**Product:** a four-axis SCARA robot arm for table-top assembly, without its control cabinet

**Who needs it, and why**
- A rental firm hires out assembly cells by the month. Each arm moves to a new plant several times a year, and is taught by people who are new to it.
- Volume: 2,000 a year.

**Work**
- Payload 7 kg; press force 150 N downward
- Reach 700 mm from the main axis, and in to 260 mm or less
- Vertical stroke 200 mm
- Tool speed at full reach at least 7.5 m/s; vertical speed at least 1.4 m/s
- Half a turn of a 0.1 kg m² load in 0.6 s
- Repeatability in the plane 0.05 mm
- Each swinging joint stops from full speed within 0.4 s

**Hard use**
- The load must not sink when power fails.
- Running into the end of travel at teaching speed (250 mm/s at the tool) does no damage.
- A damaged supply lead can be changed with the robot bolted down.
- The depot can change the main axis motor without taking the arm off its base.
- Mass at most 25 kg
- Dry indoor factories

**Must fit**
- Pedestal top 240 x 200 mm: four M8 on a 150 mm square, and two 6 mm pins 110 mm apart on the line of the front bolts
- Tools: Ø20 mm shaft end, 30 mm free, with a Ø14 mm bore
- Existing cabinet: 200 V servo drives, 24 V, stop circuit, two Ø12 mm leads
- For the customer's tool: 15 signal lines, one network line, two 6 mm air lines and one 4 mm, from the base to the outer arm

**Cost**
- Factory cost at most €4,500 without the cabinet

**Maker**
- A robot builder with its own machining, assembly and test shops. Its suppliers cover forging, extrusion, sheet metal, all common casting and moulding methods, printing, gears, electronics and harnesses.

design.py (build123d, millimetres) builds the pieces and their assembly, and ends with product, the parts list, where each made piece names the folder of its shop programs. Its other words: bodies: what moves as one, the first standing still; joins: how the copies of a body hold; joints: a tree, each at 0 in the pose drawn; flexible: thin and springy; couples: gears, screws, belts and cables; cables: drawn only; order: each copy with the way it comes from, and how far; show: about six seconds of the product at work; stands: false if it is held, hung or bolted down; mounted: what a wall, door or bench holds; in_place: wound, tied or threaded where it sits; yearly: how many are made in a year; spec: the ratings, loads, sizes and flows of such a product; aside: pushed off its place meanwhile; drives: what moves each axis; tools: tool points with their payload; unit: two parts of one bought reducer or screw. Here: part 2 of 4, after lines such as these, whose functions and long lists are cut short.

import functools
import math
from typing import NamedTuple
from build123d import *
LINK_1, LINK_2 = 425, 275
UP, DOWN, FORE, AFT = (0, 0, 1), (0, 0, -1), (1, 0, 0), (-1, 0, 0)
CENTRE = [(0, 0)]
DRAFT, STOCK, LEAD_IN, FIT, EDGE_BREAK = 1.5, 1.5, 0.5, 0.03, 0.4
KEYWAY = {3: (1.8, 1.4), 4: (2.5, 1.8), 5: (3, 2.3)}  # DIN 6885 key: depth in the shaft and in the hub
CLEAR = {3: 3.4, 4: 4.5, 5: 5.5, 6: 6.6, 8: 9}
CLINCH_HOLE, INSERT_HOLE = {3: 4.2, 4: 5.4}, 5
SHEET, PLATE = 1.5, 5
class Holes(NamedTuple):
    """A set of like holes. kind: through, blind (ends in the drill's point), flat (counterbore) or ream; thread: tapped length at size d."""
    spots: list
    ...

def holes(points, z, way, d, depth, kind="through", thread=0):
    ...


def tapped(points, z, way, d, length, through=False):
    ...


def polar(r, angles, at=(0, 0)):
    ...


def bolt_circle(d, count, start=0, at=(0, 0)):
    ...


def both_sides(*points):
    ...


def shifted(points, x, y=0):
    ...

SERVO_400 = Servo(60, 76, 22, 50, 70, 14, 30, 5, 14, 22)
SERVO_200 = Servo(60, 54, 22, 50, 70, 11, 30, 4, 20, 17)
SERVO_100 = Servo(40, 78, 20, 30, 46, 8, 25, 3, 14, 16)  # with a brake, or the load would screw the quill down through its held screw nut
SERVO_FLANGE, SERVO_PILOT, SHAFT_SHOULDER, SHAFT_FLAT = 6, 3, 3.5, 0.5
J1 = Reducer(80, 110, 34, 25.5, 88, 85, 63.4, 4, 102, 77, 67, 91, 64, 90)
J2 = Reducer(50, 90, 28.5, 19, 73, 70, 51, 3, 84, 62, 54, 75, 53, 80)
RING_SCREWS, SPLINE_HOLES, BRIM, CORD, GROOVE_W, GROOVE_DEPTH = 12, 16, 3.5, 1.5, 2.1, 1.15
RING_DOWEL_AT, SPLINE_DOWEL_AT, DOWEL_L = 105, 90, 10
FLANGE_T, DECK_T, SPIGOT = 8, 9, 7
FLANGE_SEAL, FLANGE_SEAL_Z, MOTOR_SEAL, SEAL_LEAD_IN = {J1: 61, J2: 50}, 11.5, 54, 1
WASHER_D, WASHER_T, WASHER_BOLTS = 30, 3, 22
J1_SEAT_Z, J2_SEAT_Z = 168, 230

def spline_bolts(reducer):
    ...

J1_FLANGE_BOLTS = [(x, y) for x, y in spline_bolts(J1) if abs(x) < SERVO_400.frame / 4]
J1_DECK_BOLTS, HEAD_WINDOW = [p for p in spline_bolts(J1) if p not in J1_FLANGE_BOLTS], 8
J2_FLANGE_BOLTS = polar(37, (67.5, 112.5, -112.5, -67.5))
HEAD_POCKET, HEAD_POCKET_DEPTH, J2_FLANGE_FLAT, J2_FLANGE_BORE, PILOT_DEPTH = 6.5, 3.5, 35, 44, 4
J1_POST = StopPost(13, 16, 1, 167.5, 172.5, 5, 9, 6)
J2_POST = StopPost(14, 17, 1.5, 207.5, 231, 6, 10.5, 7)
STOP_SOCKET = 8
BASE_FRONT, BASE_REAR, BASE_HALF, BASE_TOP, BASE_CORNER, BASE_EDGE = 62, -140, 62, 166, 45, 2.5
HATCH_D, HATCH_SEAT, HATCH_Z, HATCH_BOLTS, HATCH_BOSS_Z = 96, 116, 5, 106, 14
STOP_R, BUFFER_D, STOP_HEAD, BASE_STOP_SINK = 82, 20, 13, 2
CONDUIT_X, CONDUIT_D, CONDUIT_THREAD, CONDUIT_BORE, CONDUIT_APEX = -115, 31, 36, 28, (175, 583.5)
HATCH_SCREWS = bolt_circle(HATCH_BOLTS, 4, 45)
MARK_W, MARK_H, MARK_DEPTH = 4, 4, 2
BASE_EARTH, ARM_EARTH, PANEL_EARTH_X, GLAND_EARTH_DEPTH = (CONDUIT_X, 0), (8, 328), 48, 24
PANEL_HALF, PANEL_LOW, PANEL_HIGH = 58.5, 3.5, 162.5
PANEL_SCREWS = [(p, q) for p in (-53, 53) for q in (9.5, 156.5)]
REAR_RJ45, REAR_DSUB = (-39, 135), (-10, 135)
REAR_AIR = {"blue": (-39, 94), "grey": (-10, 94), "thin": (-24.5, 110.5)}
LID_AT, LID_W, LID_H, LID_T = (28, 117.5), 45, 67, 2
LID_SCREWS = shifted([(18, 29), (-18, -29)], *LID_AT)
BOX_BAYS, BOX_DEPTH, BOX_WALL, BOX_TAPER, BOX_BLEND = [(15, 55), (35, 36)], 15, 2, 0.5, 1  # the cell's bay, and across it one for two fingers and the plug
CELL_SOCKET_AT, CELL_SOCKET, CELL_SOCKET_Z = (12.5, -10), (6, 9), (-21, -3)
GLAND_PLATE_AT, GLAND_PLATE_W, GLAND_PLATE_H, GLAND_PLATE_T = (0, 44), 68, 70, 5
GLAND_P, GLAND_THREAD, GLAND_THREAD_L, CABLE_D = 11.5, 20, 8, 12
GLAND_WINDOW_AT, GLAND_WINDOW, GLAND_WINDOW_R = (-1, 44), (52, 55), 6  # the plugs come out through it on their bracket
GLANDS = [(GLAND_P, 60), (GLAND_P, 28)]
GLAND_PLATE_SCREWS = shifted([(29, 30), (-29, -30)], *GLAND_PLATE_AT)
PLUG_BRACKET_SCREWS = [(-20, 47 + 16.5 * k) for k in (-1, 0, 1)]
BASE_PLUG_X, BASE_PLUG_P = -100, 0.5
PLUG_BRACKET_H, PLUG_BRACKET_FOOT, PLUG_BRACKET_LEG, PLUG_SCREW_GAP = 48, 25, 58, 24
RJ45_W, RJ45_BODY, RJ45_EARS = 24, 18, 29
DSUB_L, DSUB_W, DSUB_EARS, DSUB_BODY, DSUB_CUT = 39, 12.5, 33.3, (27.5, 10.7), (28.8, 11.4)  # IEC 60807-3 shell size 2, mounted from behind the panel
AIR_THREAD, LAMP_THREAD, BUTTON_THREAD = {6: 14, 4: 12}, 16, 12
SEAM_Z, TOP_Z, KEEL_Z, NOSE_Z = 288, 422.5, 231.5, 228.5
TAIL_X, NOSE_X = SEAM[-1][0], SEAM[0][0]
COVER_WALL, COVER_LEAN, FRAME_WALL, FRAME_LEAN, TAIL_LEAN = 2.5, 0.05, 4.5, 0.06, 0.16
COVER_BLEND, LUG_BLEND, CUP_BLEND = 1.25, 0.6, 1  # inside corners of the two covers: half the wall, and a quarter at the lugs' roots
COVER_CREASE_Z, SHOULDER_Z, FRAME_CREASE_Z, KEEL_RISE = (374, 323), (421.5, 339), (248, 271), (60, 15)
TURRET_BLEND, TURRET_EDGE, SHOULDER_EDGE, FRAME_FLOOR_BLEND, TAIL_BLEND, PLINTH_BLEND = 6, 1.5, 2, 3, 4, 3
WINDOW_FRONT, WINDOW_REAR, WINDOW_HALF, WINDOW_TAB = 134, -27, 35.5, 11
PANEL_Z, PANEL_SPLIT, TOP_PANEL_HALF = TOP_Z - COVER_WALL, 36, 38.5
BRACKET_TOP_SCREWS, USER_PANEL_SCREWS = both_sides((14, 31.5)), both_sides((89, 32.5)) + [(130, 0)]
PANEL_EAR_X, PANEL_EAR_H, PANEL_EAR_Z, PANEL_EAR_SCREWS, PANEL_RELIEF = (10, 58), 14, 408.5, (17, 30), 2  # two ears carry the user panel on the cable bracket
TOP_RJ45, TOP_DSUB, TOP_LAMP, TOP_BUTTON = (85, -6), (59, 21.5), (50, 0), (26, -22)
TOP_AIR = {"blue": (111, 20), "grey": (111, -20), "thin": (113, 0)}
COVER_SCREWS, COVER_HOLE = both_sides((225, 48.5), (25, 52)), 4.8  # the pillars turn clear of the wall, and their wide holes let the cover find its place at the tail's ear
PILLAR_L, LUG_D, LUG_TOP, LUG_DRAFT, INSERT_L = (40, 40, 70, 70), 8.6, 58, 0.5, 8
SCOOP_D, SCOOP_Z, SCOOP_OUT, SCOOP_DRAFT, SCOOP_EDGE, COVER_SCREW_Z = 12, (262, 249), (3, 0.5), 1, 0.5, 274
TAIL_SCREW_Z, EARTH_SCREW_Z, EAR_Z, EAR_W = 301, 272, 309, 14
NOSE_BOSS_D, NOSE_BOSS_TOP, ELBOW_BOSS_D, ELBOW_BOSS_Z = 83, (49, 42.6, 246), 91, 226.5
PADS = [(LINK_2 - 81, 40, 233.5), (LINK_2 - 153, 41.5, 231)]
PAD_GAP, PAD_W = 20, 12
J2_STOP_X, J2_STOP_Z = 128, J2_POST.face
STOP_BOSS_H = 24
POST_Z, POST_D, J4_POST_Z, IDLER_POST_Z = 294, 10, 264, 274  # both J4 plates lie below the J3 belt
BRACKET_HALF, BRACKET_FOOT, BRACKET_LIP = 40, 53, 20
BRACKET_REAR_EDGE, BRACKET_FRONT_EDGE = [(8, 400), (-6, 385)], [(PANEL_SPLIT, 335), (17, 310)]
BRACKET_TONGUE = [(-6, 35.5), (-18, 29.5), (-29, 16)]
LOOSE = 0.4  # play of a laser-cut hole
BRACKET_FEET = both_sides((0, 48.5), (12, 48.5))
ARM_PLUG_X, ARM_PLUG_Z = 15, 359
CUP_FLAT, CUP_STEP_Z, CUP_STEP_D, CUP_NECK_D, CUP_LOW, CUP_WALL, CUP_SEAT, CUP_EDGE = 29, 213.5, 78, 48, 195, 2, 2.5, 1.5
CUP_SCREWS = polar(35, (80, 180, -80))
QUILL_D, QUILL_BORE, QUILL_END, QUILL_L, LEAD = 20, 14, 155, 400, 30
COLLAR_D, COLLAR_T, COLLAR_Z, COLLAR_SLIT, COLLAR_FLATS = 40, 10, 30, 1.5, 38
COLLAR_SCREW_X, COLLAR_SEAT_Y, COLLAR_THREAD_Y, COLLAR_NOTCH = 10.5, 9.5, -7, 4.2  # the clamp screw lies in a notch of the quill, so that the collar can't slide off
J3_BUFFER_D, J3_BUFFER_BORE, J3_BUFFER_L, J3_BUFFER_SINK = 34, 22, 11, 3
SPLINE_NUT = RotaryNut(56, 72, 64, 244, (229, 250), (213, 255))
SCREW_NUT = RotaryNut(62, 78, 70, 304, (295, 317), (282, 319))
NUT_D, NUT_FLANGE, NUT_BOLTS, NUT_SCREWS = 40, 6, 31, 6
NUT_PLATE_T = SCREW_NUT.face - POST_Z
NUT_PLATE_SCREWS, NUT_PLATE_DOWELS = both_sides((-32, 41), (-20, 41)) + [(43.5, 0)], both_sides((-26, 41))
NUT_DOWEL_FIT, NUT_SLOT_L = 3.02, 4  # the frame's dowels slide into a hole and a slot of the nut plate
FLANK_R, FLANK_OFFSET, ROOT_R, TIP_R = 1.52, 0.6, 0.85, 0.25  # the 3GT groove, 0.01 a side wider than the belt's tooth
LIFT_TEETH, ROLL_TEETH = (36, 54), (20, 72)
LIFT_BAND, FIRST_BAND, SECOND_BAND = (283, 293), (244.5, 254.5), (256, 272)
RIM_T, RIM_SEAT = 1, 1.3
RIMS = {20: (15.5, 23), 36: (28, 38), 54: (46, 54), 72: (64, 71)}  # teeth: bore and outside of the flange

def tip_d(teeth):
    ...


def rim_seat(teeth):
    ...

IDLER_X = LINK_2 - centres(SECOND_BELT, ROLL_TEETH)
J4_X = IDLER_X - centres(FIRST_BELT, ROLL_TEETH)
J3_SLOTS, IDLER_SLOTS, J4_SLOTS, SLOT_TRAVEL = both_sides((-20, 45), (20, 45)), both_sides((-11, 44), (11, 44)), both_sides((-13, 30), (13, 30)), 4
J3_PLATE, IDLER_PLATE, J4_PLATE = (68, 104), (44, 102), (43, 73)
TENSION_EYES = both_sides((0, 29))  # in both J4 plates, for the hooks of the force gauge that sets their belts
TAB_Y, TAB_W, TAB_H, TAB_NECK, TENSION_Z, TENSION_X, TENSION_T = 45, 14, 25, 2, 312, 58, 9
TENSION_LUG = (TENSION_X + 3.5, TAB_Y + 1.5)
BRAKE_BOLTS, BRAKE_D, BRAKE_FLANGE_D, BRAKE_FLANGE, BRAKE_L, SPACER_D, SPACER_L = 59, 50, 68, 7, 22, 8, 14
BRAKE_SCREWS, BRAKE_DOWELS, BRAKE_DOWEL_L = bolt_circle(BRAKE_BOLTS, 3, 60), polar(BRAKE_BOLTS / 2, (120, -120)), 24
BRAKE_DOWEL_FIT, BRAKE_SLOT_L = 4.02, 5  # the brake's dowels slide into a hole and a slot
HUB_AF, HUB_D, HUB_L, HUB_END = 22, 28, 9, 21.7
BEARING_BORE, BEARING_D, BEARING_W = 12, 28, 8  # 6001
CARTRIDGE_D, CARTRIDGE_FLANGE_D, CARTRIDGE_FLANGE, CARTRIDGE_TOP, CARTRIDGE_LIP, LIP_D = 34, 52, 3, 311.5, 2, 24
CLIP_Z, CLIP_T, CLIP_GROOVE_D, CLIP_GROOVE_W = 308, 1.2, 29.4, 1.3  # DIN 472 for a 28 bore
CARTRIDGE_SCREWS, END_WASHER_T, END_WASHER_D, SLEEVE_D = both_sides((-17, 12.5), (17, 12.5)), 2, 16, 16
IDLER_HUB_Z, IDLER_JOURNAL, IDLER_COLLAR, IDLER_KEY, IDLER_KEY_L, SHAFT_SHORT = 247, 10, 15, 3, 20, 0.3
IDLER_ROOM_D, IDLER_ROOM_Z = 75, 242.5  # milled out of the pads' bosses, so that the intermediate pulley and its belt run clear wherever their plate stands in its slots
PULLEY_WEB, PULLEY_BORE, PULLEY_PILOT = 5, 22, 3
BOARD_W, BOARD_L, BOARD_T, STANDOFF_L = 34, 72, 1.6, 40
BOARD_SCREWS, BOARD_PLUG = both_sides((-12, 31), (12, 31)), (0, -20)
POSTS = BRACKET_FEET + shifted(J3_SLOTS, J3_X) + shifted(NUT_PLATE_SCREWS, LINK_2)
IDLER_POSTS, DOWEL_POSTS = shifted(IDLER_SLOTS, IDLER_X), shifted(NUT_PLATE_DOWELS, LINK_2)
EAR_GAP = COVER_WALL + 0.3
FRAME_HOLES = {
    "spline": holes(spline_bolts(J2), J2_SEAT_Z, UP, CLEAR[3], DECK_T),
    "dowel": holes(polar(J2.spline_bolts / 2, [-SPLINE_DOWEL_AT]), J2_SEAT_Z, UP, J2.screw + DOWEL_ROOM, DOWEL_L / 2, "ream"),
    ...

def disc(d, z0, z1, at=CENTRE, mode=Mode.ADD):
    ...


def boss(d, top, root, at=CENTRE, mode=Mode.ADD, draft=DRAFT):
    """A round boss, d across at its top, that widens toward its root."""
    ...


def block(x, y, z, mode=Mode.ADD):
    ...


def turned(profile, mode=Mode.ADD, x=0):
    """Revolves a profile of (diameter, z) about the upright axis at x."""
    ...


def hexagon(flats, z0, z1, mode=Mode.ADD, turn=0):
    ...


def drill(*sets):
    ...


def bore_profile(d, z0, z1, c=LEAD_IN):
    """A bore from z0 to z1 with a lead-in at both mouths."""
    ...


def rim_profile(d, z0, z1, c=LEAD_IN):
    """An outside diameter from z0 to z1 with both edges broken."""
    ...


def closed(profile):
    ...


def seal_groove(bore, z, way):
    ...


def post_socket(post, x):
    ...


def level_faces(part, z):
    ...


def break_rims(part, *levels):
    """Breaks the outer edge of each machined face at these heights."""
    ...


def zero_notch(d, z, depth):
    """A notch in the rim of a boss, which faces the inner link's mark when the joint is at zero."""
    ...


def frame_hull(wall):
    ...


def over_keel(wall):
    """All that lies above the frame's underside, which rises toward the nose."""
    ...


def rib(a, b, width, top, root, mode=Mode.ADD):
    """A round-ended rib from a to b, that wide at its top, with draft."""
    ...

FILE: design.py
@functools.cache
def frame_outside():
    with BuildPart() as part:
        add(frame_hull(0))
        add(over_keel(0), mode=Mode.INTERSECT)
        with BuildSketch(Plane.XY.offset(NOSE_Z - STOCK)):
            with Locations((LINK_2, 0)):
                Circle(NOSE_BOSS_D / 2)
        with BuildSketch(Plane.XY.offset(NOSE_BOSS_TOP[2] + 1)):
            with Locations((LINK_2 - 3.5, 0)):
                Ellipse(*NOSE_BOSS_TOP[:2])
        loft()
        boss(ELBOW_BOSS_D, ELBOW_BOSS_Z - STOCK, KEEL_Z + 2, draft=3)
        boss(BUFFER_D, J2_STOP_Z - STOCK, KEEL_Z + 3, [(J2_STOP_X, 0)], draft=3)
        for x, y, z in PADS:
            for s in (1, -1):
                rib((x - PAD_GAP / 2, s * y), (x + PAD_GAP / 2, s * y), PAD_W, z - STOCK, z + 4)
        for (x, y), z, out in zip(COVER_SCREWS[::2], SCOOP_Z, SCOOP_OUT):  # the die forms the scoops for the cover's screws, with rounded lips
            boss(SCOOP_D, z, KEEL_Z - 1, both_sides((x, y + out)), Mode.SUBTRACT, SCOOP_DRAFT)
            fillet(part.edges(Select.NEW), SCOOP_EDGE)
    return part.part


@functools.cache
def frame_room():
    """The frame's hollow, round its seats, ribs and bosses."""
    low, out = KEEL_Z, Mode.SUBTRACT
    with BuildPart() as part:
        add(frame_hull(FRAME_WALL))
        add(over_keel(FRAME_WALL), mode=Mode.INTERSECT)
        floor = part.faces().filter_by(GeomType.BSPLINE, reverse=True).filter_by_position(Axis.Z, low, FRAME_CREASE_Z[0])
        fillet(floor.edges().filter_by(lambda e: abs(e.center().X - KEEL_RISE[0]) > 1), FRAME_FLOOR_BLEND)
        block((TAIL_X, J2.flange / 2 - 14), (-70, 70), (low, J2_SEAT_Z + DECK_T + STOCK), out)
        boss(J2.flange + 4, J2_SEAT_Z + DECK_T + STOCK, low, mode=out, draft=10)
        block((LINK_2 - 22, NOSE_X), (-70, 70), (low, SPLINE_NUT.face + STOCK), out)
        boss(SPLINE_NUT.flange + 6, SPLINE_NUT.face + STOCK, low, [(LINK_2, 0)], out, 3)
        boss(J2_POST.d + 3, J2_STOP_Z + STOP_BOSS_H, low, [(J2_STOP_X, 0)], out, 10)
        for k, (_, _, z) in enumerate(PADS):
            boss(8, z + 15.5, low, [s[:2] for s in FRAME_HOLES[f"pad {k + 1}"].spots], out)
        between = [((a + c) / 2, b) for a, b in POSTS for c, d in POSTS if b == d and 0 < c - a < 1.5 * POST_D]
        for x, y in POSTS[:-1] + between:
            rib((x, y), (x, math.copysign(70, y)), POST_D + 1, SEAM_Z + 1, low, out)
        rib(POSTS[-1], (NOSE_X + 5, 0), POST_D, SEAM_Z + 1, low, out)
        for x, y in COVER_SCREWS:
            rib((x, y), (x, math.copysign(70, y)), SCOOP_D + 6, SEAM_Z + 1, low, out)
        rib(TENSION_LUG, (TENSION_LUG[0], 70), TENSION_T + 6, SEAM_Z + 1, low, out)
        rib((TAIL_X + 5, 0), (TAIL_X - 5, 0), EAR_W, SEAM_Z + 1, low, out)
        boss(POST_D, J4_POST_Z + STOCK, low, shifted(J4_SLOTS, J4_X), out)
        for x, y in IDLER_POSTS:
            rib((x, y), (x, math.copysign(70, y)), POST_D + 1, IDLER_POST_Z - 2, low, out)
        boss(POST_D - 1, IDLER_POST_Z + STOCK, IDLER_POST_Z - 3, IDLER_POSTS, out)
    return part.part


@functools.cache
def frame_casting():
    with BuildPart() as part:
        add(frame_outside())
        add(frame_room(), mode=Mode.SUBTRACT)
        boss(POST_D - 1, POST_Z + STOCK, SEAM_Z - 1, POSTS + DOWEL_POSTS)
        rib(TENSION_LUG, (TENSION_LUG[0], TENSION_LUG[1] + 1.5), TENSION_T + 4, TENSION_Z + 6, SEAM_Z - 1)
        for z in (SEAM_Z - 1, EAR_Z):  # the ear for the cover's tail screw
            with BuildSketch(Plane.XY.offset(z)):
                with Locations((TAIL_X + EAR_GAP + 4, 0)):
                    RectangleRounded(8 - 2 * COVER_LEAN * (z - SEAM_Z), EAR_W - 3 - 2 * COVER_LEAN * (z - SEAM_Z), 2)
        loft()
        boss(J2.bore - 4, ELBOW_BOSS_Z - 2 * STOCK, SEAM_Z - 40, mode=Mode.SUBTRACT)
        boss(SPLINE_NUT.seat - 4, NOSE_Z - 2 * STOCK, SEAM_Z - 30, [(LINK_2, 0)], Mode.SUBTRACT)
    return part.part


def make_arm_frame():
    out, deck = Mode.SUBTRACT, J2_SEAT_Z + DECK_T
    with BuildPart() as part:
        add(frame_casting())
        turned(closed([(ELBOW_BOSS_D + 10, ELBOW_BOSS_Z - 2 * STOCK), (ELBOW_BOSS_D + 10, ELBOW_BOSS_Z), *bore_profile(J2.spline, ELBOW_BOSS_Z, J2_SEAT_Z)[:2], (J2.spline, J2_SEAT_Z),
                       (J2.bore, J2_SEAT_Z), *bore_profile(J2.bore, J2_SEAT_Z, deck, SEAL_LEAD_IN)[2:], (J2.flange + 1, deck), (J2.flange + 1, deck + 4)]), out)
        turned(closed([(NOSE_BOSS_D + 10, NOSE_Z - 2 * STOCK), (NOSE_BOSS_D + 10, NOSE_Z), *bore_profile(SPLINE_NUT.seat, NOSE_Z, SPLINE_NUT.face),
                       (SPLINE_NUT.flange + 2, SPLINE_NUT.face), (SPLINE_NUT.flange + 2, SPLINE_NUT.face + 8)]), out, LINK_2)
        disc(BUFFER_D + 4, J2_STOP_Z - 2 * STOCK, J2_STOP_Z, [(J2_STOP_X, 0)], out)
        post_socket(J2_POST, J2_STOP_X)
        for x, y, z in PADS:
            for s in (1, -1):
                block((x - PAD_GAP, x + PAD_GAP), (s * (y - 8), s * (y + 8)), (z - 2 * STOCK, z), out)
        break_rims(part, *{ELBOW_BOSS_Z, NOSE_Z, J2_STOP_Z, *[z for _, _, z in PADS]})
        disc(IDLER_ROOM_D, IDLER_ROOM_Z, FIRST_BAND[1], [(IDLER_X, 0)], out)
        disc(POST_D + 2, POST_Z, POST_Z + 2 * STOCK, POSTS + DOWEL_POSTS, out)
        disc(POST_D + 2, IDLER_POST_Z, IDLER_POST_Z + 2 * STOCK, IDLER_POSTS, out)
        disc(POST_D + 2, J4_POST_Z, J4_POST_Z + 2 * STOCK, shifted(J4_SLOTS, J4_X), out)
        block((TENSION_X - 5, TENSION_X), (TAB_Y - 10, TAB_Y + 12), (TENSION_Z - 6, TENSION_Z + 10), out)
        zero_notch(ELBOW_BOSS_D, ELBOW_BOSS_Z, MARK_DEPTH)
        drill(*[h for name, h in FRAME_HOLES.items() if not name.startswith("cover")])
        for name in ("cover seat", "cover"):
            drill(FRAME_HOLES[name])
    return part.part


@functools.cache
def cup_body(wall=0):
    """The spline cover as a solid, that much inside its skin."""
    with BuildPart() as part:
        for z, d, flat in ((NOSE_Z, NOSE_BOSS_D - 0.5, CUP_FLAT), (CUP_STEP_Z + wall, CUP_STEP_D, CUP_FLAT - 0.8)):
            with BuildSketch(Plane.XY.offset(z)):
                Circle(d / 2 - wall)
                split(bisect_by=Plane.YZ.offset(flat - wall), keep=Keep.BOTTOM)
        loft()
        if not wall:
            fillet(part.faces().sort_by(Axis.Z)[0].edges(), CUP_EDGE)
        for x, y in CUP_SCREWS:
            with BuildSketch(Plane.XY.offset(NOSE_Z - CUP_SEAT + 2 * wall)):
                SlotCenterPoint((1.2 * x, 1.2 * y), (x, y), 8 + 2 * wall)
            recess = extrude(amount=-20, taper=-DRAFT, mode=Mode.PRIVATE)
            add(recess if wall else recess.fillet(CUP_BLEND, recess.faces().sort_by(Axis.Z)[-1].edges()), mode=Mode.SUBTRACT)
        neck, step = CUP_NECK_D / 2 - wall, CUP_STEP_Z + wall
        if wall == CUP_WALL:
            upright = part.edges().filter_by(lambda e: e.bounding_box().size.Z > CUP_SEAT and max(Vector(p.X, p.Y).length for p in e.vertices()) > CUP_STEP_D / 2)
            fillet(upright, CUP_BLEND)
            fillet(level_faces(part, step).edges(), CUP_BLEND)
        with BuildSketch(Plane.XZ):
            with BuildLine():
                flare = ThreePointArc((neck, CUP_STEP_Z - 5 + wall / 3), (neck + 1.1, CUP_STEP_Z - 2 + wall * 0.7), (neck + 3.5, step + 0.2))
                Polyline(flare @ 1, (neck + 3.5, step + 1), (0, step + 1), (0, CUP_LOW), (neck - 0.5, CUP_LOW), flare @ 0)
            make_face()
        revolve(axis=Axis.Z)
    return part.part


def make_spline_cover():
    with BuildPart() as part:
        add(cup_body())
        add(cup_body(CUP_WALL), mode=Mode.SUBTRACT)
        disc(CLEAR[3], NOSE_Z - CUP_SEAT, NOSE_Z, CUP_SCREWS, Mode.SUBTRACT)
    return part.part


# Turned pieces, each from an outside and an inside profile of (diameter, z) with z rising
def lathed(outside, inside=None, mode=Mode.ADD):
    turned(outside + inside[::-1] if inside else closed(outside), mode)


def flange_profiles(reducer):
    top, spigot = FLANGE_T + SPIGOT, reducer.bore - FIT
    beyond = [(SERVO_400.pilot, top)] if reducer is J1 else [(SERVO_400.pilot, PILOT_DEPTH), (J2_FLANGE_BORE, PILOT_DEPTH), (J2_FLANGE_BORE, top)]
    return [*rim_profile(reducer.flange, 0, FLANGE_T), (spigot, FLANGE_T), *rim_profile(spigot, FLANGE_T, top)[2:]], bore_profile(SERVO_400.pilot, 0, top)[:2] + beyond


def servo_bolts(servo):
    return bolt_circle(servo.bolts, 4, 45)


J1_FLANGE_HOLES = [holes(J1_DECK_BOLTS, 0, UP, HEAD_WINDOW, FLANGE_T), holes(J1_FLANGE_BOLTS, 0, UP, CLEAR[J1.screw], FLANGE_T), tapped(servo_bolts(SERVO_400), 0, UP, 4, FLANGE_T, True)]
J2_FLANGE_HOLES = [holes(spline_bolts(J2), FLANGE_T, DOWN, HEAD_POCKET, HEAD_POCKET_DEPTH, "flat"), holes(J2_FLANGE_BOLTS, 0, UP, CLEAR[J2.screw], FLANGE_T), tapped(servo_bolts(SERVO_400), 0, UP, 4, FLANGE_T, True)]


def flange_groove(reducer):
    return reducer.bore - 2 * GROOVE_DEPTH, FLANGE_SEAL_Z - GROOVE_W / 2, FLANGE_SEAL_Z + GROOVE_W / 2


def sealed_flange(reducer):
    """With one O-ring groove round the spigot, and one under the motor."""
    root, z0, z1 = flange_groove(reducer)
    lathed(*flange_profiles(reducer))
    turned([(root, z0), (reducer.bore + 1, z0), (reducer.bore + 1, z1), (root, z1)], Mode.SUBTRACT)
    seal_groove(MOTOR_SEAL, 0, 1)


def make_j1_flange():
    with BuildPart() as part:
        sealed_flange(J1)
        drill(*J1_FLANGE_HOLES)
    return part.part


def make_j2_flange():
    with BuildPart() as part:
        sealed_flange(J2)
        block((J2_FLANGE_FLAT, J2.flange), (-J2.flange, J2.flange), (0, FLANGE_T), Mode.SUBTRACT)
        drill(*J2_FLANGE_HOLES)
    return part.part


WASHER_SCREWS = bolt_circle(WASHER_BOLTS, 3, 60)
WASHER_PROFILES = rim_profile(WASHER_D, 0, WASHER_T, 0.3), [(CLEAR[4], 0), (CLEAR[4], WASHER_T)]
WASHER_HOLES = holes(WASHER_SCREWS, WASHER_T, DOWN, CLEAR[3], WASHER_T)


def make_generator_washer():
    with BuildPart() as part:
        lathed(*WASHER_PROFILES)
        drill(WASHER_HOLES)
    return part.part


def groove_arcs(teeth):
    """One pitch of 3GT pulley stock, as arcs of (start, middle, end): tip radius, flank, root, flank, tip radius and land. The groove lies on +x."""
    r, reach = tip_d(teeth) / 2, FLANK_R + TIP_R
    flank = Vector(r, -FLANK_OFFSET)
    root = Vector(r - math.sqrt((FLANK_R - ROOT_R) ** 2 - FLANK_OFFSET ** 2), 0)
    spread = math.degrees(math.acos((flank.length ** 2 + (r - TIP_R) ** 2 - reach ** 2) / (2 * flank.length * (r - TIP_R))))
    tip = flank.normalized().rotate(Axis.Z, spread) * (r - TIP_R)
    low, high, land = flank + (root - flank).normalized() * FLANK_R, flank + (tip - flank).normalized() * FLANK_R, tip.normalized() * r
    arc = lambda centre, a, b: (a, centre + (a + b - centre * 2).normalized() * (a - centre).length, b)
    across = lambda p: Vector(p.X, -p.Y)
    side = [arc(flank, low, high), arc(tip, high, land)]
    return [*[tuple(across(p) for p in points[::-1]) for points in side[::-1]], (across(low), root - Vector(ROOT_R, 0), low), *side,
            arc(Vector(), land, across(land).rotate(Axis.Z, 360 / teeth))]


def stock_arcs(teeth):
    """The whole outline of the stock; a tooth stands on +x, over the keyway."""
    return [[p.rotate(Axis.Z, 360 * (k + 0.5) / teeth) for p in points] for k in range(teeth) for points in groove_arcs(teeth)]


def pulley(teeth, outside, inside):
    """A length of pulley stock, turned to these profiles; they pass over the teeth in the air."""
    with BuildSketch(Plane.XY.offset(outside[0][1] - 1)) as section:
        add(Face(Wire([Edge.make_three_point_arc(*points) for points in stock_arcs(teeth)])))
    extrude(section.sketch, outside[-1][1] - outside[0][1] + 2)
    turned(outside + inside[::-1], Mode.INTERSECT)


def keyway(bore, key, z0, z1):
    block((0, bore / 2 + KEYWAY[key][1]), (-key / 2, key / 2), (z0, z1), Mode.SUBTRACT)


def set_screw_holes(d, outer, bore, z):
    """Two tapped holes that meet the flats of a motor's shaft."""
    return [Holes([(outer / 2 * x, outer / 2 * y, z)], (-x, -y, 0), d, (outer - bore) / 2 + 0.5, "through", (outer - bore) / 2 + 0.5) for x, y in ((0, -1), (-1, 0))]


def over_teeth(teeth):
    return tip_d(teeth) + 0.4


def small_pulley_profiles(teeth, band, ends, bore):
    """With a seat for a flange on each side of the teeth; z = 0 at the belt's lower flange."""
    low, width, top, tight = ends[0] - band[0], band[1] - band[0], ends[1] - band[0], rim_seat(teeth)
    return ([*rim_profile(tight, low, 0, 0.3)[:2], (tight, 0), (over_teeth(teeth), 0), (over_teeth(teeth), width), (tight, width), *rim_profile(tight, width, top, 0.3)[2:]],
            bore_profile(bore, low, top))


def large_pulley_profile(teeth, z0, z1):
    """The seat of the flange that the belt runs on, and the teeth above it, which end in a lead-in."""
    tight = rim_seat(teeth)
    return [*rim_profile(tight, z0 - RIM_SEAT, z0, 0.3)[:2], (tight, z0), (over_teeth(teeth), z0), *rim_profile(over_teeth(teeth), z0, z1)[2:]]


PLATE_TOP, J4_PLATE_TOP, IDLER_PLATE_TOP = (z + PLATE for z in (POST_Z, J4_POST_Z, IDLER_POST_Z))
HUB_Z, PINION_ENDS = POST_Z - HUB_END, (FIRST_BAND[1], sum(SECOND_BAND) - FIRST_BAND[1])
# Both motor pulleys are keyed and stop on the shaft's shoulder, and two set screws on the shaft's flats lock each against the key's play.
# The J3 pulley has no room for a hub, so its screws lie sunk under the roots of the teeth.
J3_PULLEY_PROFILES = small_pulley_profiles(LIFT_TEETH[0], LIFT_BAND, (HUB_Z + HUB_L, PLATE_TOP - SHAFT_SHOULDER), SERVO_200.shaft)
J3_PULLEY_HOLES = set_screw_holes(3, tip_d(LIFT_TEETH[0]), SERVO_200.shaft, (LIFT_BAND[1] - LIFT_BAND[0]) / 2)
J4_PULLEY_PROFILES = small_pulley_profiles(ROLL_TEETH[0], FIRST_BAND, (FIRST_BAND[0] - RIM_SEAT, J4_PLATE_TOP - SHAFT_SHOULDER), SERVO_100.shaft)
J4_PULLEY_HOLES = set_screw_holes(3, rim_seat(ROLL_TEETH[0]), SERVO_100.shaft, (FIRST_BAND[1] + J4_POST_Z + RIM_T) / 2 - FIRST_BAND[0])
PINION_PROFILES = small_pulley_profiles(ROLL_TEETH[0], SECOND_BAND, PINION_ENDS, IDLER_JOURNAL)


def ends_of(profile):
    return profile[0][1], profile[-1][1]


def make_j3_motor_pulley():
    with BuildPart() as part:
        pulley(LIFT_TEETH[0], *J3_PULLEY_PROFILES)
        keyway(SERVO_200.shaft, SERVO_200.key, *ends_of(J3_PULLEY_PROFILES[1]))
        drill(*J3_PULLEY_HOLES)
    return part.part


def make_j4_motor_pulley():
    with BuildPart() as part:
        pulley(ROLL_TEETH[0], *J4_PULLEY_PROFILES)
        keyway(SERVO_100.shaft, SERVO_100.key, *ends_of(J4_PULLEY_PROFILES[1]))
        drill(*J4_PULLEY_HOLES)
    return part.part


def make_intermediate_pinion():
    with BuildPart() as part:
        pulley(ROLL_TEETH[0], *PINION_PROFILES)
        keyway(IDLER_JOURNAL, IDLER_KEY, *ends_of(PINION_PROFILES[1]))
    return part.part


def rim_profiles(teeth):
    return [[(d, 0), (d, RIM_T)] for d in RIMS[teeth][::-1]]


def pulley_flange(teeth):
    with BuildPart() as part:
        lathed(*rim_profiles(teeth))
    return part.part


def make_j3_pulley_flange():
    return pulley_flange(LIFT_TEETH[0])


def make_j4_pulley_flange():
    return pulley_flange(ROLL_TEETH[0])


def make_screw_nut_flange():
    return pulley_flange(LIFT_TEETH[1])


def make_large_pulley_flange():
    return pulley_flange(ROLL_TEETH[1])


NUT_SCREW_SPOTS = bolt_circle(NUT_BOLTS, NUT_SCREWS)
SPLINE_TEETH_Z = tuple(z - SPLINE_NUT.nut[1] for z in SECOND_BAND)
SPLINE_PULLEY_PROFILES = ([*rim_profile(NUT_D + 8, -PULLEY_PILOT, 0)[:2], (NUT_D + 8, SPLINE_TEETH_Z[0] - RIM_SEAT), *large_pulley_profile(ROLL_TEETH[1], *SPLINE_TEETH_Z)],
                          [*bore_profile(NUT_D, -PULLEY_PILOT, 0)[:2], (NUT_D, 0), (PULLEY_BORE, 0), (PULLEY_BORE, PULLEY_WEB), (NUT_D + 14, PULLEY_WEB), *bore_profile(NUT_D + 14, PULLEY_WEB, SPLINE_TEETH_Z[1])[2:]])
SPLINE_PULLEY_HOLES = holes(NUT_SCREW_SPOTS, PULLEY_WEB, DOWN, CLEAR[4], PULLEY_WEB)
SCREW_TEETH_Z = tuple(z - SCREW_NUT.nut[0] for z in LIFT_BAND)
SCREW_PULLEY_PROFILES = ([*rim_profile(NUT_D + 4, -PULLEY_WEB, 0)[:2], (NUT_D + 4, SCREW_TEETH_Z[0] - RIM_SEAT), *large_pulley_profile(LIFT_TEETH[1], *SCREW_TEETH_Z)],
                         [*bore_profile(PULLEY_BORE, -PULLEY_WEB, 0)[:2], (PULLEY_BORE, 0), (NUT_D, 0), *bore_profile(NUT_D, 0, SCREW_TEETH_Z[1])[2:]])
SCREW_PULLEY_HOLES = holes(NUT_SCREW_SPOTS, -PULLEY_WEB, UP, CLEAR[4], PULLEY_WEB)


def make_spline_nut_pulley():
    with BuildPart() as part:
        pulley(ROLL_TEETH[1], *SPLINE_PULLEY_PROFILES)
        drill(SPLINE_PULLEY_HOLES)
    return part.part


def make_screw_nut_pulley():
    with BuildPart() as part:
        pulley(LIFT_TEETH[1], *SCREW_PULLEY_PROFILES)
        drill(SCREW_PULLEY_HOLES)
    return part.part


IDLER_Z = FIRST_BAND[1]  # where the intermediate pulley meets its pinion
IDLER_TEETH_Z, IDLER_HUB = tuple(z - IDLER_Z for z in FIRST_BAND), IDLER_HUB_Z - IDLER_Z
IDLER_PULLEY_PROFILES = (large_pulley_profile(ROLL_TEETH[1], *IDLER_TEETH_Z),
                         [*bore_profile(NUT_D + 14, IDLER_TEETH_Z[0] - RIM_SEAT, IDLER_HUB)[:2], (NUT_D + 14, IDLER_HUB), *bore_profile(IDLER_JOURNAL, IDLER_HUB, 0, 0.3)])


def make_intermediate_pulley():
    with BuildPart() as part:
        pulley(ROLL_TEETH[1], *IDLER_PULLEY_PROFILES)
        keyway(IDLER_JOURNAL, IDLER_KEY, IDLER_HUB, 0)
    return part.part


BEARING_Z = (IDLER_POST_Z + CARTRIDGE_LIP, CLIP_Z - BEARING_W)
SHAFT_ENDS, SHAFT_COLLAR = (IDLER_HUB + SHAFT_SHORT, CLIP_Z - IDLER_Z - SHAFT_SHORT), (PINION_ENDS[1] - IDLER_Z, BEARING_Z[0] - IDLER_Z)
SHAFT_PROFILE = [*rim_profile(IDLER_JOURNAL - 0.02, *SHAFT_ENDS)[:2], (IDLER_JOURNAL - 0.02, SHAFT_COLLAR[0]), *rim_profile(IDLER_COLLAR, *SHAFT_COLLAR, 0.2),
                 (BEARING_BORE + 0.01, SHAFT_COLLAR[1]), *rim_profile(BEARING_BORE + 0.01, *SHAFT_ENDS)[2:]]
SHAFT_HOLES = [tapped(CENTRE, SHAFT_ENDS[0], UP, 4, 9.5), tapped(CENTRE, SHAFT_ENDS[1], DOWN, 4, 9.5)]
SHAFT_KEYWAY_END, SHAFT_KEYWAY_FLOOR = SHAFT_ENDS[0] + IDLER_KEY_L, IDLER_JOURNAL / 2 - KEYWAY[IDLER_KEY][0]


def make_intermediate_shaft():
    with BuildPart() as part:
        lathed(SHAFT_PROFILE)
        with BuildSketch(Plane.YZ.offset(SHAFT_KEYWAY_FLOOR)):
            SlotCenterPoint((0, SHAFT_ENDS[0]), (0, SHAFT_KEYWAY_END), IDLER_KEY)
        extrude(amount=IDLER_KEY, mode=Mode.SUBTRACT)
        drill(*SHAFT_HOLES)
    return part.part

# The cartridge stands up through the J3 belt's loop, and nothing of it overhangs that belt.
CARTRIDGE_Z, CARTRIDGE_GROOVE = (-PLATE, CARTRIDGE_TOP - IDLER_PLATE_TOP), (CLIP_Z - IDLER_PLATE_TOP, CLIP_Z - IDLER_PLATE_TOP + CLIP_GROOVE_W)
CARTRIDGE_PROFILES = ([*rim_profile(CARTRIDGE_D, *CARTRIDGE_Z)[:2], (CARTRIDGE_D, 0), *rim_profile(CARTRIDGE_FLANGE_D, 0, CARTRIDGE_FLANGE, 0.3), (CARTRIDGE_D, CARTRIDGE_FLANGE), *rim_profile(CARTRIDGE_D, *CARTRIDGE_Z)[2:]],
                      [(LIP_D, CARTRIDGE_Z[0]), (LIP_D, CARTRIDGE_Z[0] + CARTRIDGE_LIP), (BEARING_D, CARTRIDGE_Z[0] + CARTRIDGE_LIP), *bore_profile(BEARING_D, 0, CARTRIDGE_Z[1])[2:]])
CARTRIDGE_HOLES = holes(CARTRIDGE_SCREWS, CARTRIDGE_FLANGE, DOWN, CLEAR[4], CARTRIDGE_FLANGE)
SLEEVE_L = BEARING_Z[1] - BEARING_Z[0] - BEARING_W
SLEEVE_PROFILES = rim_profile(SLEEVE_D, 0, SLEEVE_L, 0.3), bore_profile(BEARING_BORE + 0.2, 0, SLEEVE_L, 0.3)
OUTER_SLEEVE_PROFILES = rim_profile(BEARING_D - 0.1, 0, SLEEVE_L, 0.3), [(LIP_D, 0), (LIP_D, SLEEVE_L)]
SPACER_PROFILES = rim_profile(SPACER_D, 0, SPACER_L, 0.3), [(CLEAR[4], 0), (CLEAR[4], SPACER_L)]


def post_profiles(post):
    length, shank, hole = post.face + STOP_SOCKET - post.low, post.d - FIT, CLEAR[post.screw]
    return ([*rim_profile(post.lip_d, 0, post.lip, 0.3)[:2], (post.lip_d, post.lip), (shank, post.lip), *rim_profile(shank, 0, length)[2:]],
            [(post.sink_d, 0), (post.sink_d, post.sink), (hole, post.sink), (hole, length)])


def make_bearing_cartridge():
    with BuildPart() as part:
        lathed(*CARTRIDGE_PROFILES)
        disc(CLIP_GROOVE_D, *CARTRIDGE_GROOVE, mode=Mode.SUBTRACT)
        drill(CARTRIDGE_HOLES)
    return part.part


def make_bearing_sleeve():
    with BuildPart() as part:
        lathed(*SLEEVE_PROFILES)
    return part.part


def make_outer_sleeve():
    with BuildPart() as part:
        lathed(*OUTER_SLEEVE_PROFILES)
    return part.part


def make_brake_spacer():
    with BuildPart() as part:
        lathed(*SPACER_PROFILES)
    return part.part


def make_j1_stop_post():
    with BuildPart() as part:
        lathed(*post_profiles(J1_POST))
    return part.part


def make_stop_post():
    with BuildPart() as part:
        lathed(*post_profiles(J2_POST))
    return part.part


BUFFER_GRIP = 0.4


def buffer_sizes(post):
    """Outside, bore and length of the sleeve that is shut in between a post's lip and its casting."""
    return BUFFER_D, post.d - BUFFER_GRIP, post.face - post.low - post.lip


def buffer_tube(outside, bore, length):
    with BuildPart() as part:
        disc(outside, 0, length)
        disc(bore, 0, length, mode=Mode.SUBTRACT)
    return part.part


def make_j1_buffer():
    return buffer_tube(*buffer_sizes(J1_POST))


def make_j2_buffer():
    return buffer_tube(*buffer_sizes(J2_POST))


def make_j3_buffer():
    """Sits in the end of each nut, where a collar lands."""
    return buffer_tube(J3_BUFFER_D + BUFFER_GRIP, J3_BUFFER_BORE, J3_BUFFER_L)


HUB_PROFILES = rim_profile(HUB_D, 0, HUB_L), bore_profile(SERVO_200.shaft, 0, HUB_L)
HUB_HOLES = set_screw_holes(4, HUB_AF, SERVO_200.shaft, HUB_L / 2)


def make_brake_hub():
    with BuildPart() as part:
        lathed(*HUB_PROFILES)
        block((-HUB_AF / 2, HUB_AF / 2), (-HUB_AF / 2, HUB_AF / 2), (0, HUB_L), Mode.INTERSECT)
        keyway(SERVO_200.shaft, SERVO_200.key, 0, HUB_L)
        drill(*HUB_HOLES)
    return part.part


COLLAR_PROFILES = rim_profile(COLLAR_D, 0, COLLAR_T), bore_profile(QUILL_D, 0, COLLAR_T)
COLLAR_WALL = (COLLAR_D - QUILL_D) / 2 + 0.5
COLLAR_HOLES = [Holes([(COLLAR_SCREW_X, COLLAR_FLATS / 2, COLLAR_T / 2)], (0, -1, 0), 7.5, COLLAR_FLATS / 2 - COLLAR_SEAT_Y, "flat"),
                Holes([(COLLAR_SCREW_X, COLLAR_SEAT_Y, COLLAR_T / 2)], (0, -1, 0), CLEAR[4], COLLAR_SEAT_Y - COLLAR_THREAD_Y, "flat"),
                Holes([(COLLAR_SCREW_X, COLLAR_THREAD_Y, COLLAR_T / 2)], (0, -1, 0), 4, 11, "through", 11),
                *[Holes([(COLLAR_D / 2 * x, COLLAR_D / 2 * y, COLLAR_T / 2)], (-x, -y, 0), 4, COLLAR_WALL, "through", COLLAR_WALL) for x, y in ((-1, 0), (0, -1))]]


def make_stop_collar():
    with BuildPart() as part:
        lathed(*COLLAR_PROFILES)
        block((-COLLAR_D, COLLAR_D), (-COLLAR_FLATS / 2, COLLAR_FLATS / 2), (0, COLLAR_T), Mode.INTERSECT)
        block((0, COLLAR_D), (-COLLAR_SLIT / 2, COLLAR_SLIT / 2), (0, COLLAR_T), Mode.SUBTRACT)
        for h in COLLAR_HOLES:
            drill(h)
    return part.part


# Milled and sheet pieces
NUT_PLATE_HALF = [(47, 3.5), (35, 22), (20, 36), (-14, 46.5), (-38, 46.5)]  # its nose stays 1.5 inside the cover, which may shrink by 0.4 more or less
NUT_PLATE_OUTLINE = [(x, -y) for x, y in NUT_PLATE_HALF[::-1]] + NUT_PLATE_HALF
NUT_PLATE_HOLES = [holes(NUT_PLATE_SCREWS, NUT_PLATE_T, DOWN, CLEAR[4], NUT_PLATE_T), tapped(bolt_circle(SCREW_NUT.bolts, NUT_SCREWS, 30), NUT_PLATE_T, DOWN, 4, NUT_PLATE_T, True),
                   holes(NUT_PLATE_DOWELS, NUT_PLATE_T, DOWN, NUT_DOWEL_FIT, NUT_PLATE_T + 0.5, "ream")]


def nut_plate_outline():
    with BuildSketch() as plan:
        Polygon(*NUT_PLATE_OUTLINE, align=None)
        fillet(plan.vertices(), 5)
    return plan.sketch


def nut_plate_slot():
    """The second dowel's hole, drawn out along the line to the first."""
    with BuildSketch() as slot:
        with Locations(NUT_PLATE_DOWELS[1]):
            SlotOverall(NUT_SLOT_L, NUT_DOWEL_FIT, rotation=90)
    return slot.face()


def make_nut_plate():
    with BuildPart() as part:
        extrude(nut_plate_outline(), NUT_PLATE_T)
        turned(closed([(SCREW_NUT.seat, 0), *bore_profile(SCREW_NUT.seat, 0, NUT_PLATE_T)[2:]]), Mode.SUBTRACT)
        drill(*NUT_PLATE_HOLES)
        extrude(nut_plate_slot(), NUT_PLATE_T, mode=Mode.SUBTRACT)
    return part.part


def cut_rounds(d, points):
    with Locations(*points):
        Circle(d / 2, mode=Mode.SUBTRACT)


def slotted_plate(size, bore, slots, eyes=()):
    with BuildSketch() as plan:
        RectangleRounded(*size, 4)
        cut_rounds(bore, CENTRE)
        if eyes:
            cut_rounds(PLATE, eyes)
        with Locations(*slots):
            SlotCenterToCenter(SLOT_TRAVEL, PLATE, mode=Mode.SUBTRACT)
    return plan.sketch


def bent_section(plane, middle, t):
    """A sheet's section along its middle line, with square bends of inside radius t."""
    ways = [(Vector(b) - Vector(a)).normalized() for a, b in zip(middle, middle[1:])]
    normals = [Vector(-w.Y, w.X) for w in ways]
    shifts = [normals[0], *[a + b for a, b in zip(normals, normals[1:])], normals[-1]]
    left, right = ([Vector(p) + n * (s * t / 2) for p, n in zip(middle, shifts)] for s in (1, -1))
    with BuildSketch(plane) as section:
        add(Face(Wire.make_polygon(left + right[::-1])))
        for k, (a, b) in enumerate(zip(ways, ways[1:]), 1):
            inner, outer = (left[k], right[k]) if a.cross(b).Z > 0 else (right[k], left[k])
            fillet(section.vertices().sort_by_distance(inner)[0], t)
            fillet(section.vertices().sort_by_distance(outer)[0], 2 * t)
    return section.sketch


TAB_ROOT = -J3_PLATE[0] / 2 - TAB_NECK
J3_PLATE_HOLES = [tapped(servo_bolts(SERVO_200) + BRAKE_SCREWS, PLATE, DOWN, 4, PLATE, True),
                  Holes([(TAB_ROOT - 2 * PLATE, TAB_Y, TENSION_Z - POST_Z)], FORE, 4, PLATE, "through", PLATE)]
J3_PLATE_DOWELS = holes(BRAKE_DOWELS, PLATE, DOWN, BRAKE_DOWEL_FIT, PLATE + 0.5, "ream")  # with the bored seat of the motor, they centre the brake on its shaft
J4_MOTOR_SCREWS = servo_bolts(SERVO_100)[::2]
J4_PLATE_HOLES = [tapped(J4_MOTOR_SCREWS, PLATE, DOWN, 4, PLATE, True)]
IDLER_PLATE_HOLES = [tapped(CARTRIDGE_SCREWS, PLATE, DOWN, 4, PLATE, True), tapped(BOARD_SCREWS, PLATE, DOWN, 3, PLATE, True)]


def brake_slot():
    """The second dowel's hole, drawn out along the line to the first."""
    with BuildSketch() as slot:
        with Locations(BRAKE_DOWELS[1]):
            SlotOverall(BRAKE_SLOT_L, BRAKE_DOWEL_FIT, rotation=90)
    return slot.face()


def make_j3_plate():
    tab_x = TAB_ROOT - 1.5 * PLATE
    with BuildPart() as part:
        extrude(slotted_plate(J3_PLATE, SERVO_200.pilot, J3_SLOTS), PLATE)
        extrude(bent_section(Plane.XZ.offset(-TAB_Y), [(TAB_ROOT + 7, PLATE / 2), (tab_x, PLATE / 2), (tab_x, TAB_H)], PLATE), TAB_W / 2, both=True)
        turned(closed([(SERVO_200.pilot, 0), *bore_profile(SERVO_200.pilot, 0, PLATE)[2:]]), Mode.SUBTRACT)
        drill(*J3_PLATE_HOLES, J3_PLATE_DOWELS)
        extrude(brake_slot(), PLATE, mode=Mode.SUBTRACT)
    return part.part


def make_j4_plate():
    with BuildPart() as part:
        extrude(slotted_plate(J4_PLATE, SERVO_100.pilot + LOOSE, J4_SLOTS, TENSION_EYES), PLATE)
        drill(*J4_PLATE_HOLES)
    return part.part


def make_intermediate_plate():
    with BuildPart() as part:
        extrude(slotted_plate(IDLER_PLATE, CARTRIDGE_D + LOOSE, IDLER_SLOTS, TENSION_EYES), PLATE)
        drill(*IDLER_PLATE_HOLES)
    return part.part


def make_end_washer():
    with BuildPart() as part:
        with BuildSketch():
            Circle(END_WASHER_D / 2)
            cut_rounds(CLEAR[4], CENTRE)
        extrude(amount=END_WASHER_T)
    return part.part


def make_bottom_plate():
    with BuildPart() as part:
        with BuildSketch():
            Circle(HATCH_SEAT / 2 - LOOSE)
            cut_rounds(CLEAR[3], HATCH_SCREWS)
        extrude(amount=SHEET)
    return part.part


def ears(at, span, turn):
    return polar(span / 2, (turn, turn + 180), at)


def cut_ports(rj45, dsub, air, turn):
    with Locations(rj45):
        RectangleRounded(RJ45_BODY + LOOSE, RJ45_BODY + LOOSE, 1, mode=Mode.SUBTRACT)
    cut_rounds(CLINCH_HOLE[3], ears(rj45, RJ45_EARS, turn))
    with Locations(dsub):
        RectangleRounded(*DSUB_CUT, 1, rotation=turn, mode=Mode.SUBTRACT)
        SlotCenterToCenter(DSUB_EARS, 3.2, rotation=turn, mode=Mode.SUBTRACT)
    for line, at in air.items():
        cut_rounds(AIR_THREAD[4 if line == "thin" else 6] + LOOSE, [at])


REAR_PORT_SCREWS, TOP_PORT_SCREWS = ears(REAR_RJ45, RJ45_EARS, 90), ears(TOP_RJ45, RJ45_EARS, 0)
REAR_NUTS = LID_SCREWS + GLAND_PLATE_SCREWS + REAR_PORT_SCREWS


def make_rear_panel():
    with BuildPart() as part:
        with BuildSketch():
            with Locations((0, (PANEL_LOW + PANEL_HIGH) / 2)):
                RectangleRounded(2 * PANEL_HALF, PANEL_HIGH - PANEL_LOW, 3)
            cut_rounds(CLEAR[4], PANEL_SCREWS)
            cut_ports(REAR_RJ45, REAR_DSUB, REAR_AIR, 90)
            with Locations(LID_AT):
                add(box_outline(BOX_TAPER / 2 + BOX_WALL + BOX_BLEND), mode=Mode.SUBTRACT)
            with Locations(GLAND_WINDOW_AT):
                RectangleRounded(*GLAND_WINDOW, GLAND_WINDOW_R, mode=Mode.SUBTRACT)
            cut_rounds(CLINCH_HOLE[3], LID_SCREWS + GLAND_PLATE_SCREWS)
        extrude(amount=SHEET)
    return part.part


GLAND_PLATE_HOLES = [tapped(GLANDS, GLAND_PLATE_T, DOWN, GLAND_THREAD, GLAND_PLATE_T, True), holes(GLAND_PLATE_SCREWS + PLUG_BRACKET_SCREWS, GLAND_PLATE_T, DOWN, CLEAR[3], GLAND_PLATE_T)]


def make_gland_plate():
    with BuildPart() as part:
        with BuildSketch() as plan:
            with Locations(GLAND_PLATE_AT):
                Rectangle(GLAND_PLATE_W, GLAND_PLATE_H)
            chamfer([v for v in plan.vertices() if v.X * (v.Y - GLAND_PLATE_AT[1]) < 0], 11)
            fillet(plan.vertices(), 4)
        extrude(amount=GLAND_PLATE_T)
        drill(*GLAND_PLATE_HOLES)
    return part.part


PLUG_LEG_P, PLUG_BRACKET_Q = BASE_PLUG_P - SHEET / 2, GLAND_PLATE_AT[1]
BASE_PLUG_SCREWS = [(q, BASE_REAR - SHEET - BASE_PLUG_X + s * PLUG_SCREW_GAP / 2) for _, q in GLANDS for s in (1, -1)]


def make_plug_bracket():
    """Screwed to the back of the gland plate, at z = 0."""
    with BuildPart() as part:
        middle = [(PLUG_LEG_P - PLUG_BRACKET_FOOT, -SHEET / 2), (PLUG_LEG_P, -SHEET / 2), (PLUG_LEG_P, -PLUG_BRACKET_LEG)]
        extrude(bent_section(Plane.XZ.offset(-PLUG_BRACKET_Q), middle, SHEET), PLUG_BRACKET_H / 2, both=True)
        drill(holes(PLUG_BRACKET_SCREWS, 0, DOWN, CLINCH_HOLE[3], SHEET), Holes([(PLUG_LEG_P - SHEET / 2, q, n) for q, n in BASE_PLUG_SCREWS], FORE, CLEAR[3], SHEET),
              Holes([(PLUG_LEG_P - SHEET / 2, PLUG_BRACKET_Q, -GLAND_EARTH_DEPTH)], FORE, CLINCH_HOLE[4], SHEET))
    return part.part


PANEL_ROOT, PANEL_REAR, PANEL_EAR_DROP = TOP_PANEL_HALF - 2 * SHEET, PANEL_SPLIT + LOOSE, PANEL_Z - PANEL_EAR_Z


def user_panel_top():
    """The flat of the user panel, between the bends of its ears."""
    with BuildSketch() as plan:
        half = [(PANEL_REAR, PANEL_ROOT), *[(PANEL_EAR_X[1] + PANEL_RELIEF, y) for y in (PANEL_ROOT, TOP_PANEL_HALF)], (WINDOW_FRONT + 2.5, TOP_PANEL_HALF)]
        Polygon(*[(x, -y) for x, y in half], *half[::-1], align=None)
        fillet(plan.vertices().group_by(Axis.X)[-1], TOP_PANEL_HALF - 2)
        cut_ports(TOP_RJ45, TOP_DSUB, TOP_AIR, 0)
        cut_rounds(LAMP_THREAD + LOOSE, [TOP_LAMP])
        cut_rounds(CLINCH_HOLE[4], USER_PANEL_SCREWS)
    return plan.sketch


def make_user_panel():
    leg, middle, low = TOP_PANEL_HALF - SHEET / 2, SHEET - PANEL_EAR_DROP, SHEET - PANEL_EAR_DROP - PANEL_EAR_H / 2
    with BuildPart() as part:
        extrude(user_panel_top(), SHEET)
        for s in (1, -1):
            extrude(bent_section(Plane.YZ.offset(PANEL_REAR), [(s * (PANEL_ROOT - 1), SHEET / 2), (s * leg, SHEET / 2), (s * leg, low)], SHEET), PANEL_EAR_X[1] - PANEL_REAR, dir=FORE)
            block((PANEL_EAR_X[0], PANEL_REAR), (s * (TOP_PANEL_HALF - SHEET), s * TOP_PANEL_HALF), (low, low + PANEL_EAR_H))
        drill(Holes([(x, TOP_PANEL_HALF, middle) for x in PANEL_EAR_SCREWS], (0, -1, 0), CLINCH_HOLE[4], 2 * TOP_PANEL_HALF),
              Holes([(PANEL_EARTH_X, TOP_PANEL_HALF, middle)], (0, -1, 0), CLINCH_HOLE[4], SHEET))
    return part.part


BRACKET_H = PANEL_Z - POST_Z
ARM_PLUG_SCREWS = [ARM_PLUG_X + s * PLUG_SCREW_GAP / 2 for s in (1, -1)]


def bracket_strip(middle):
    """A bent strip with this middle line, trimmed to the bracket's side view."""
    rear, front = ([(x, z - POST_Z) for x, z in edge] for edge in (BRACKET_REAR_EDGE, BRACKET_FRONT_EDGE))
    extrude(bent_section(Plane.YZ, middle, SHEET), 50, both=True)
    with BuildSketch(Plane.XZ) as side:
        Polygon((rear[0][0], BRACKET_H + 1), *rear, (rear[1][0], -1), (front[1][0], -1), *front[::-1], (front[0][0], BRACKET_H + 1), align=None)
    extrude(side.sketch, BRACKET_FOOT + 1, both=True, mode=Mode.INTERSECT)
    disc(CLEAR[4], 0, SHEET, BRACKET_FEET, Mode.SUBTRACT)
    drill(*[Holes([(x, -BRACKET_FOOT, z - POST_Z) for x in places], (0, 1, 0), CLEAR[d], 2 * BRACKET_FOOT) for places, z, d in ((ARM_PLUG_SCREWS, ARM_PLUG_Z, 3), (PANEL_EAR_SCREWS, PANEL_EAR_Z, 4))])


def make_cable_bracket():
    """With the leg that is welded to its lip, a saddle over the J2 motor; its top carries the conduit."""
    leg, top = BRACKET_HALF - SHEET / 2, BRACKET_H - SHEET / 2
    with BuildPart() as part:
        bracket_strip([(-leg, BRACKET_H - BRACKET_LIP), (-leg, top), (leg, top), (leg, SHEET / 2), (BRACKET_FOOT, SHEET / 2)])
        with BuildSketch(Plane.XY.offset(BRACKET_H - SHEET)):
            half = [(BRACKET_REAR_EDGE[0][0], BRACKET_HALF - 2 * SHEET), *BRACKET_TONGUE]
            Polygon(*half, *[(x, -y) for x, y in half[::-1]], align=None)
        extrude(amount=SHEET)
        for d, points in ((CONDUIT_THREAD + LOOSE, CENTRE), (CLINCH_HOLE[4], BRACKET_TOP_SCREWS), (BUTTON_THREAD + LOOSE, [TOP_BUTTON])):
            disc(d, BRACKET_H - SHEET, BRACKET_H, points, Mode.SUBTRACT)
        drill(Holes([(ARM_EARTH[0], BRACKET_HALF, ARM_EARTH[1] - POST_Z)], (0, -1, 0), CLINCH_HOLE[4], SHEET))
    return part.part


BRACKET_LEG_TOP = PANEL_Z - 4


def make_bracket_leg():
    leg = BRACKET_HALF + SHEET / 2
    with BuildPart() as part:
        bracket_strip([(-BRACKET_FOOT, SHEET / 2), (-leg, SHEET / 2), (-leg, BRACKET_LEG_TOP - POST_Z)])
    return part.part


def lid_plate():
    with BuildSketch() as plan:
        RectangleRounded(LID_W, LID_H, 3)
        cut_rounds(CLEAR[3], shifted(LID_SCREWS, -LID_AT[0], -LID_AT[1]))
    return plan.sketch


BOX_FLOOR = LID_T - BOX_DEPTH


def box_outline(grow):
    """The two crossed bays, that much larger all round, with every corner rounded."""
    corner = 1.25 * BOX_BLEND
    with BuildSketch() as plan:
        for bay in BOX_BAYS:
            Rectangle(*[size + 2 * grow for size in bay])
        fillet(plan.vertices().sort_by_distance((0, 0))[4:], corner + grow)
        fillet([v for v in plan.vertices() if math.isclose(abs(v.X), BOX_BAYS[0][0] / 2 + grow) and math.isclose(abs(v.Y), BOX_BAYS[1][1] / 2 + grow)], max(corner, corner + BOX_WALL - grow))
    return plan.sketch


def box_body(wall):
    """The battery box's well, from its flange down: the pocket, or that much outside it."""
    with BuildPart() as part:
        with BuildSketch(Plane.XY.offset(BOX_FLOOR - wall)):
            add(box_outline(wall))
        extrude(amount=BOX_DEPTH + wall, taper=-math.degrees(math.atan(BOX_TAPER / 2 / (BOX_DEPTH + wall))))
        fillet(level_faces(part, BOX_FLOOR - wall).edges(), BOX_BLEND + wall)
    return part.part


def make_battery_box():
    with BuildPart() as part:
        extrude(lid_plate(), LID_T)
        add(box_body(BOX_WALL))
        fillet(level_faces(part, 0).face().inner_wires().sort_by(SortBy.LENGTH)[-1].edges(), BOX_BLEND)
        add(box_body(0), mode=Mode.SUBTRACT)
        with Locations((*CELL_SOCKET_AT, BOX_FLOOR - BOX_WALL / 2)):
            Box(CELL_SOCKET[0] + 0.2, CELL_SOCKET[1] + 0.2, BOX_WALL, mode=Mode.SUBTRACT)
    return part.part


def make_battery_cover():
    with BuildPart() as part:
        extrude(lid_plate(), LID_T)
        chamfer(part.faces().sort_by(Axis.Z)[-1].outer_wire().edges(), 0.8)
    return part.part


def make_gyroscope_board():
    with BuildPart() as part:
        with BuildSketch():
            Rectangle(BOARD_W, BOARD_L)
            cut_rounds(3.2, BOARD_SCREWS)
        extrude(amount=BOARD_T)
    return part.part


# Standard parts
HEAD = {"cap": {3: (5.5, 3, 2.5), 4: (7, 4, 3), 5: (8.5, 5, 4), 6: (10, 6, 5), 8: (13, 8, 6)}, "button": {3: (5.7, 1.65, 2), 4: (7.6, 2.2, 2.5)}}


@functools.cache
def make_screw(d, length, kind="cap", washer=0):
    """ISO 4762 cap screw or ISO 7380 button head screw, with or without a captive washer."""
    across, high, key = HEAD[kind][d]
    crown = [(across, 0.9 * high), (0.9 * across, high)] if kind == "cap" else [(across, 0.15 * high), (0.9 * across, 0.4 * high), (0.68 * across, 0.78 * high), (0.42 * across, high)]
    with BuildPart() as part:
        lathed([(a, z + washer) for a, z in [(0.77 * d, -length), (d, 0.12 * d - length), (d, 0), (across, 0), *crown]])
        if washer:
            disc(9, 0, washer)
        hexagon(key, washer + 0.45 * high, washer + high, Mode.SUBTRACT)
    return part.part


@functools.cache
def make_set_screw(d, length):
    with BuildPart() as part:
        lathed([(0.77 * d, -length), (d, 0.12 * d - length), (d, 0)])
        hexagon(d / 2, -0.39 * length, 0, Mode.SUBTRACT)
    return part.part


@functools.cache
def make_dowel(d, length=DOWEL_L):
    with BuildPart() as part:
        lathed(rim_profile(d, 0, length, d / 10))
    return part.part


@functools.cache
def make_o_ring(bore):
    with BuildPart() as part:
        Torus((bore + CORD) / 2, CORD / 2)
    return part.part


@functools.cache
def make_clinch_nut(d):
    across, high = {3: (6.3, 1.5), 4: (7.9, 2)}[d]
    with BuildPart() as part:
        lathed([(CLINCH_HOLE[d], -0.9), (CLINCH_HOLE[d], 0), (across, 0), (across, high)], [(d, -0.9), (d, high)])
    return part.part


def make_insert():
    with BuildPart() as part:
        lathed([(INSERT_HOLE, -INSERT_L), (INSERT_HOLE, 0)], [(4, -INSERT_L), (4, 0)])
    return part.part


@functools.cache
def make_thin_nut(d, flats, high):
    with BuildPart() as part:
        hexagon(flats, 0, high)
        disc(d, 0, high, mode=Mode.SUBTRACT)
    return part.part


STANDOFF = {3: (5.5, 4), 4: (7, 7)}  # thread: across flats, length of the stud


@functools.cache
def make_standoff(d, length):
    flats, stud = STANDOFF[d]
    with BuildPart() as part:
        hexagon(flats, 0, length)
        disc(d, -stud, 0)
        disc(d, length - 8, length, mode=Mode.SUBTRACT)
    return part.part


JACK_POST_L = 5


def make_jack_post():
    with BuildPart() as part:
        hexagon(5, 0, JACK_POST_L)
        disc(3, -JACK_POST_L, 0)
        disc(3, 1, JACK_POST_L, mode=Mode.SUBTRACT)
    return part.part
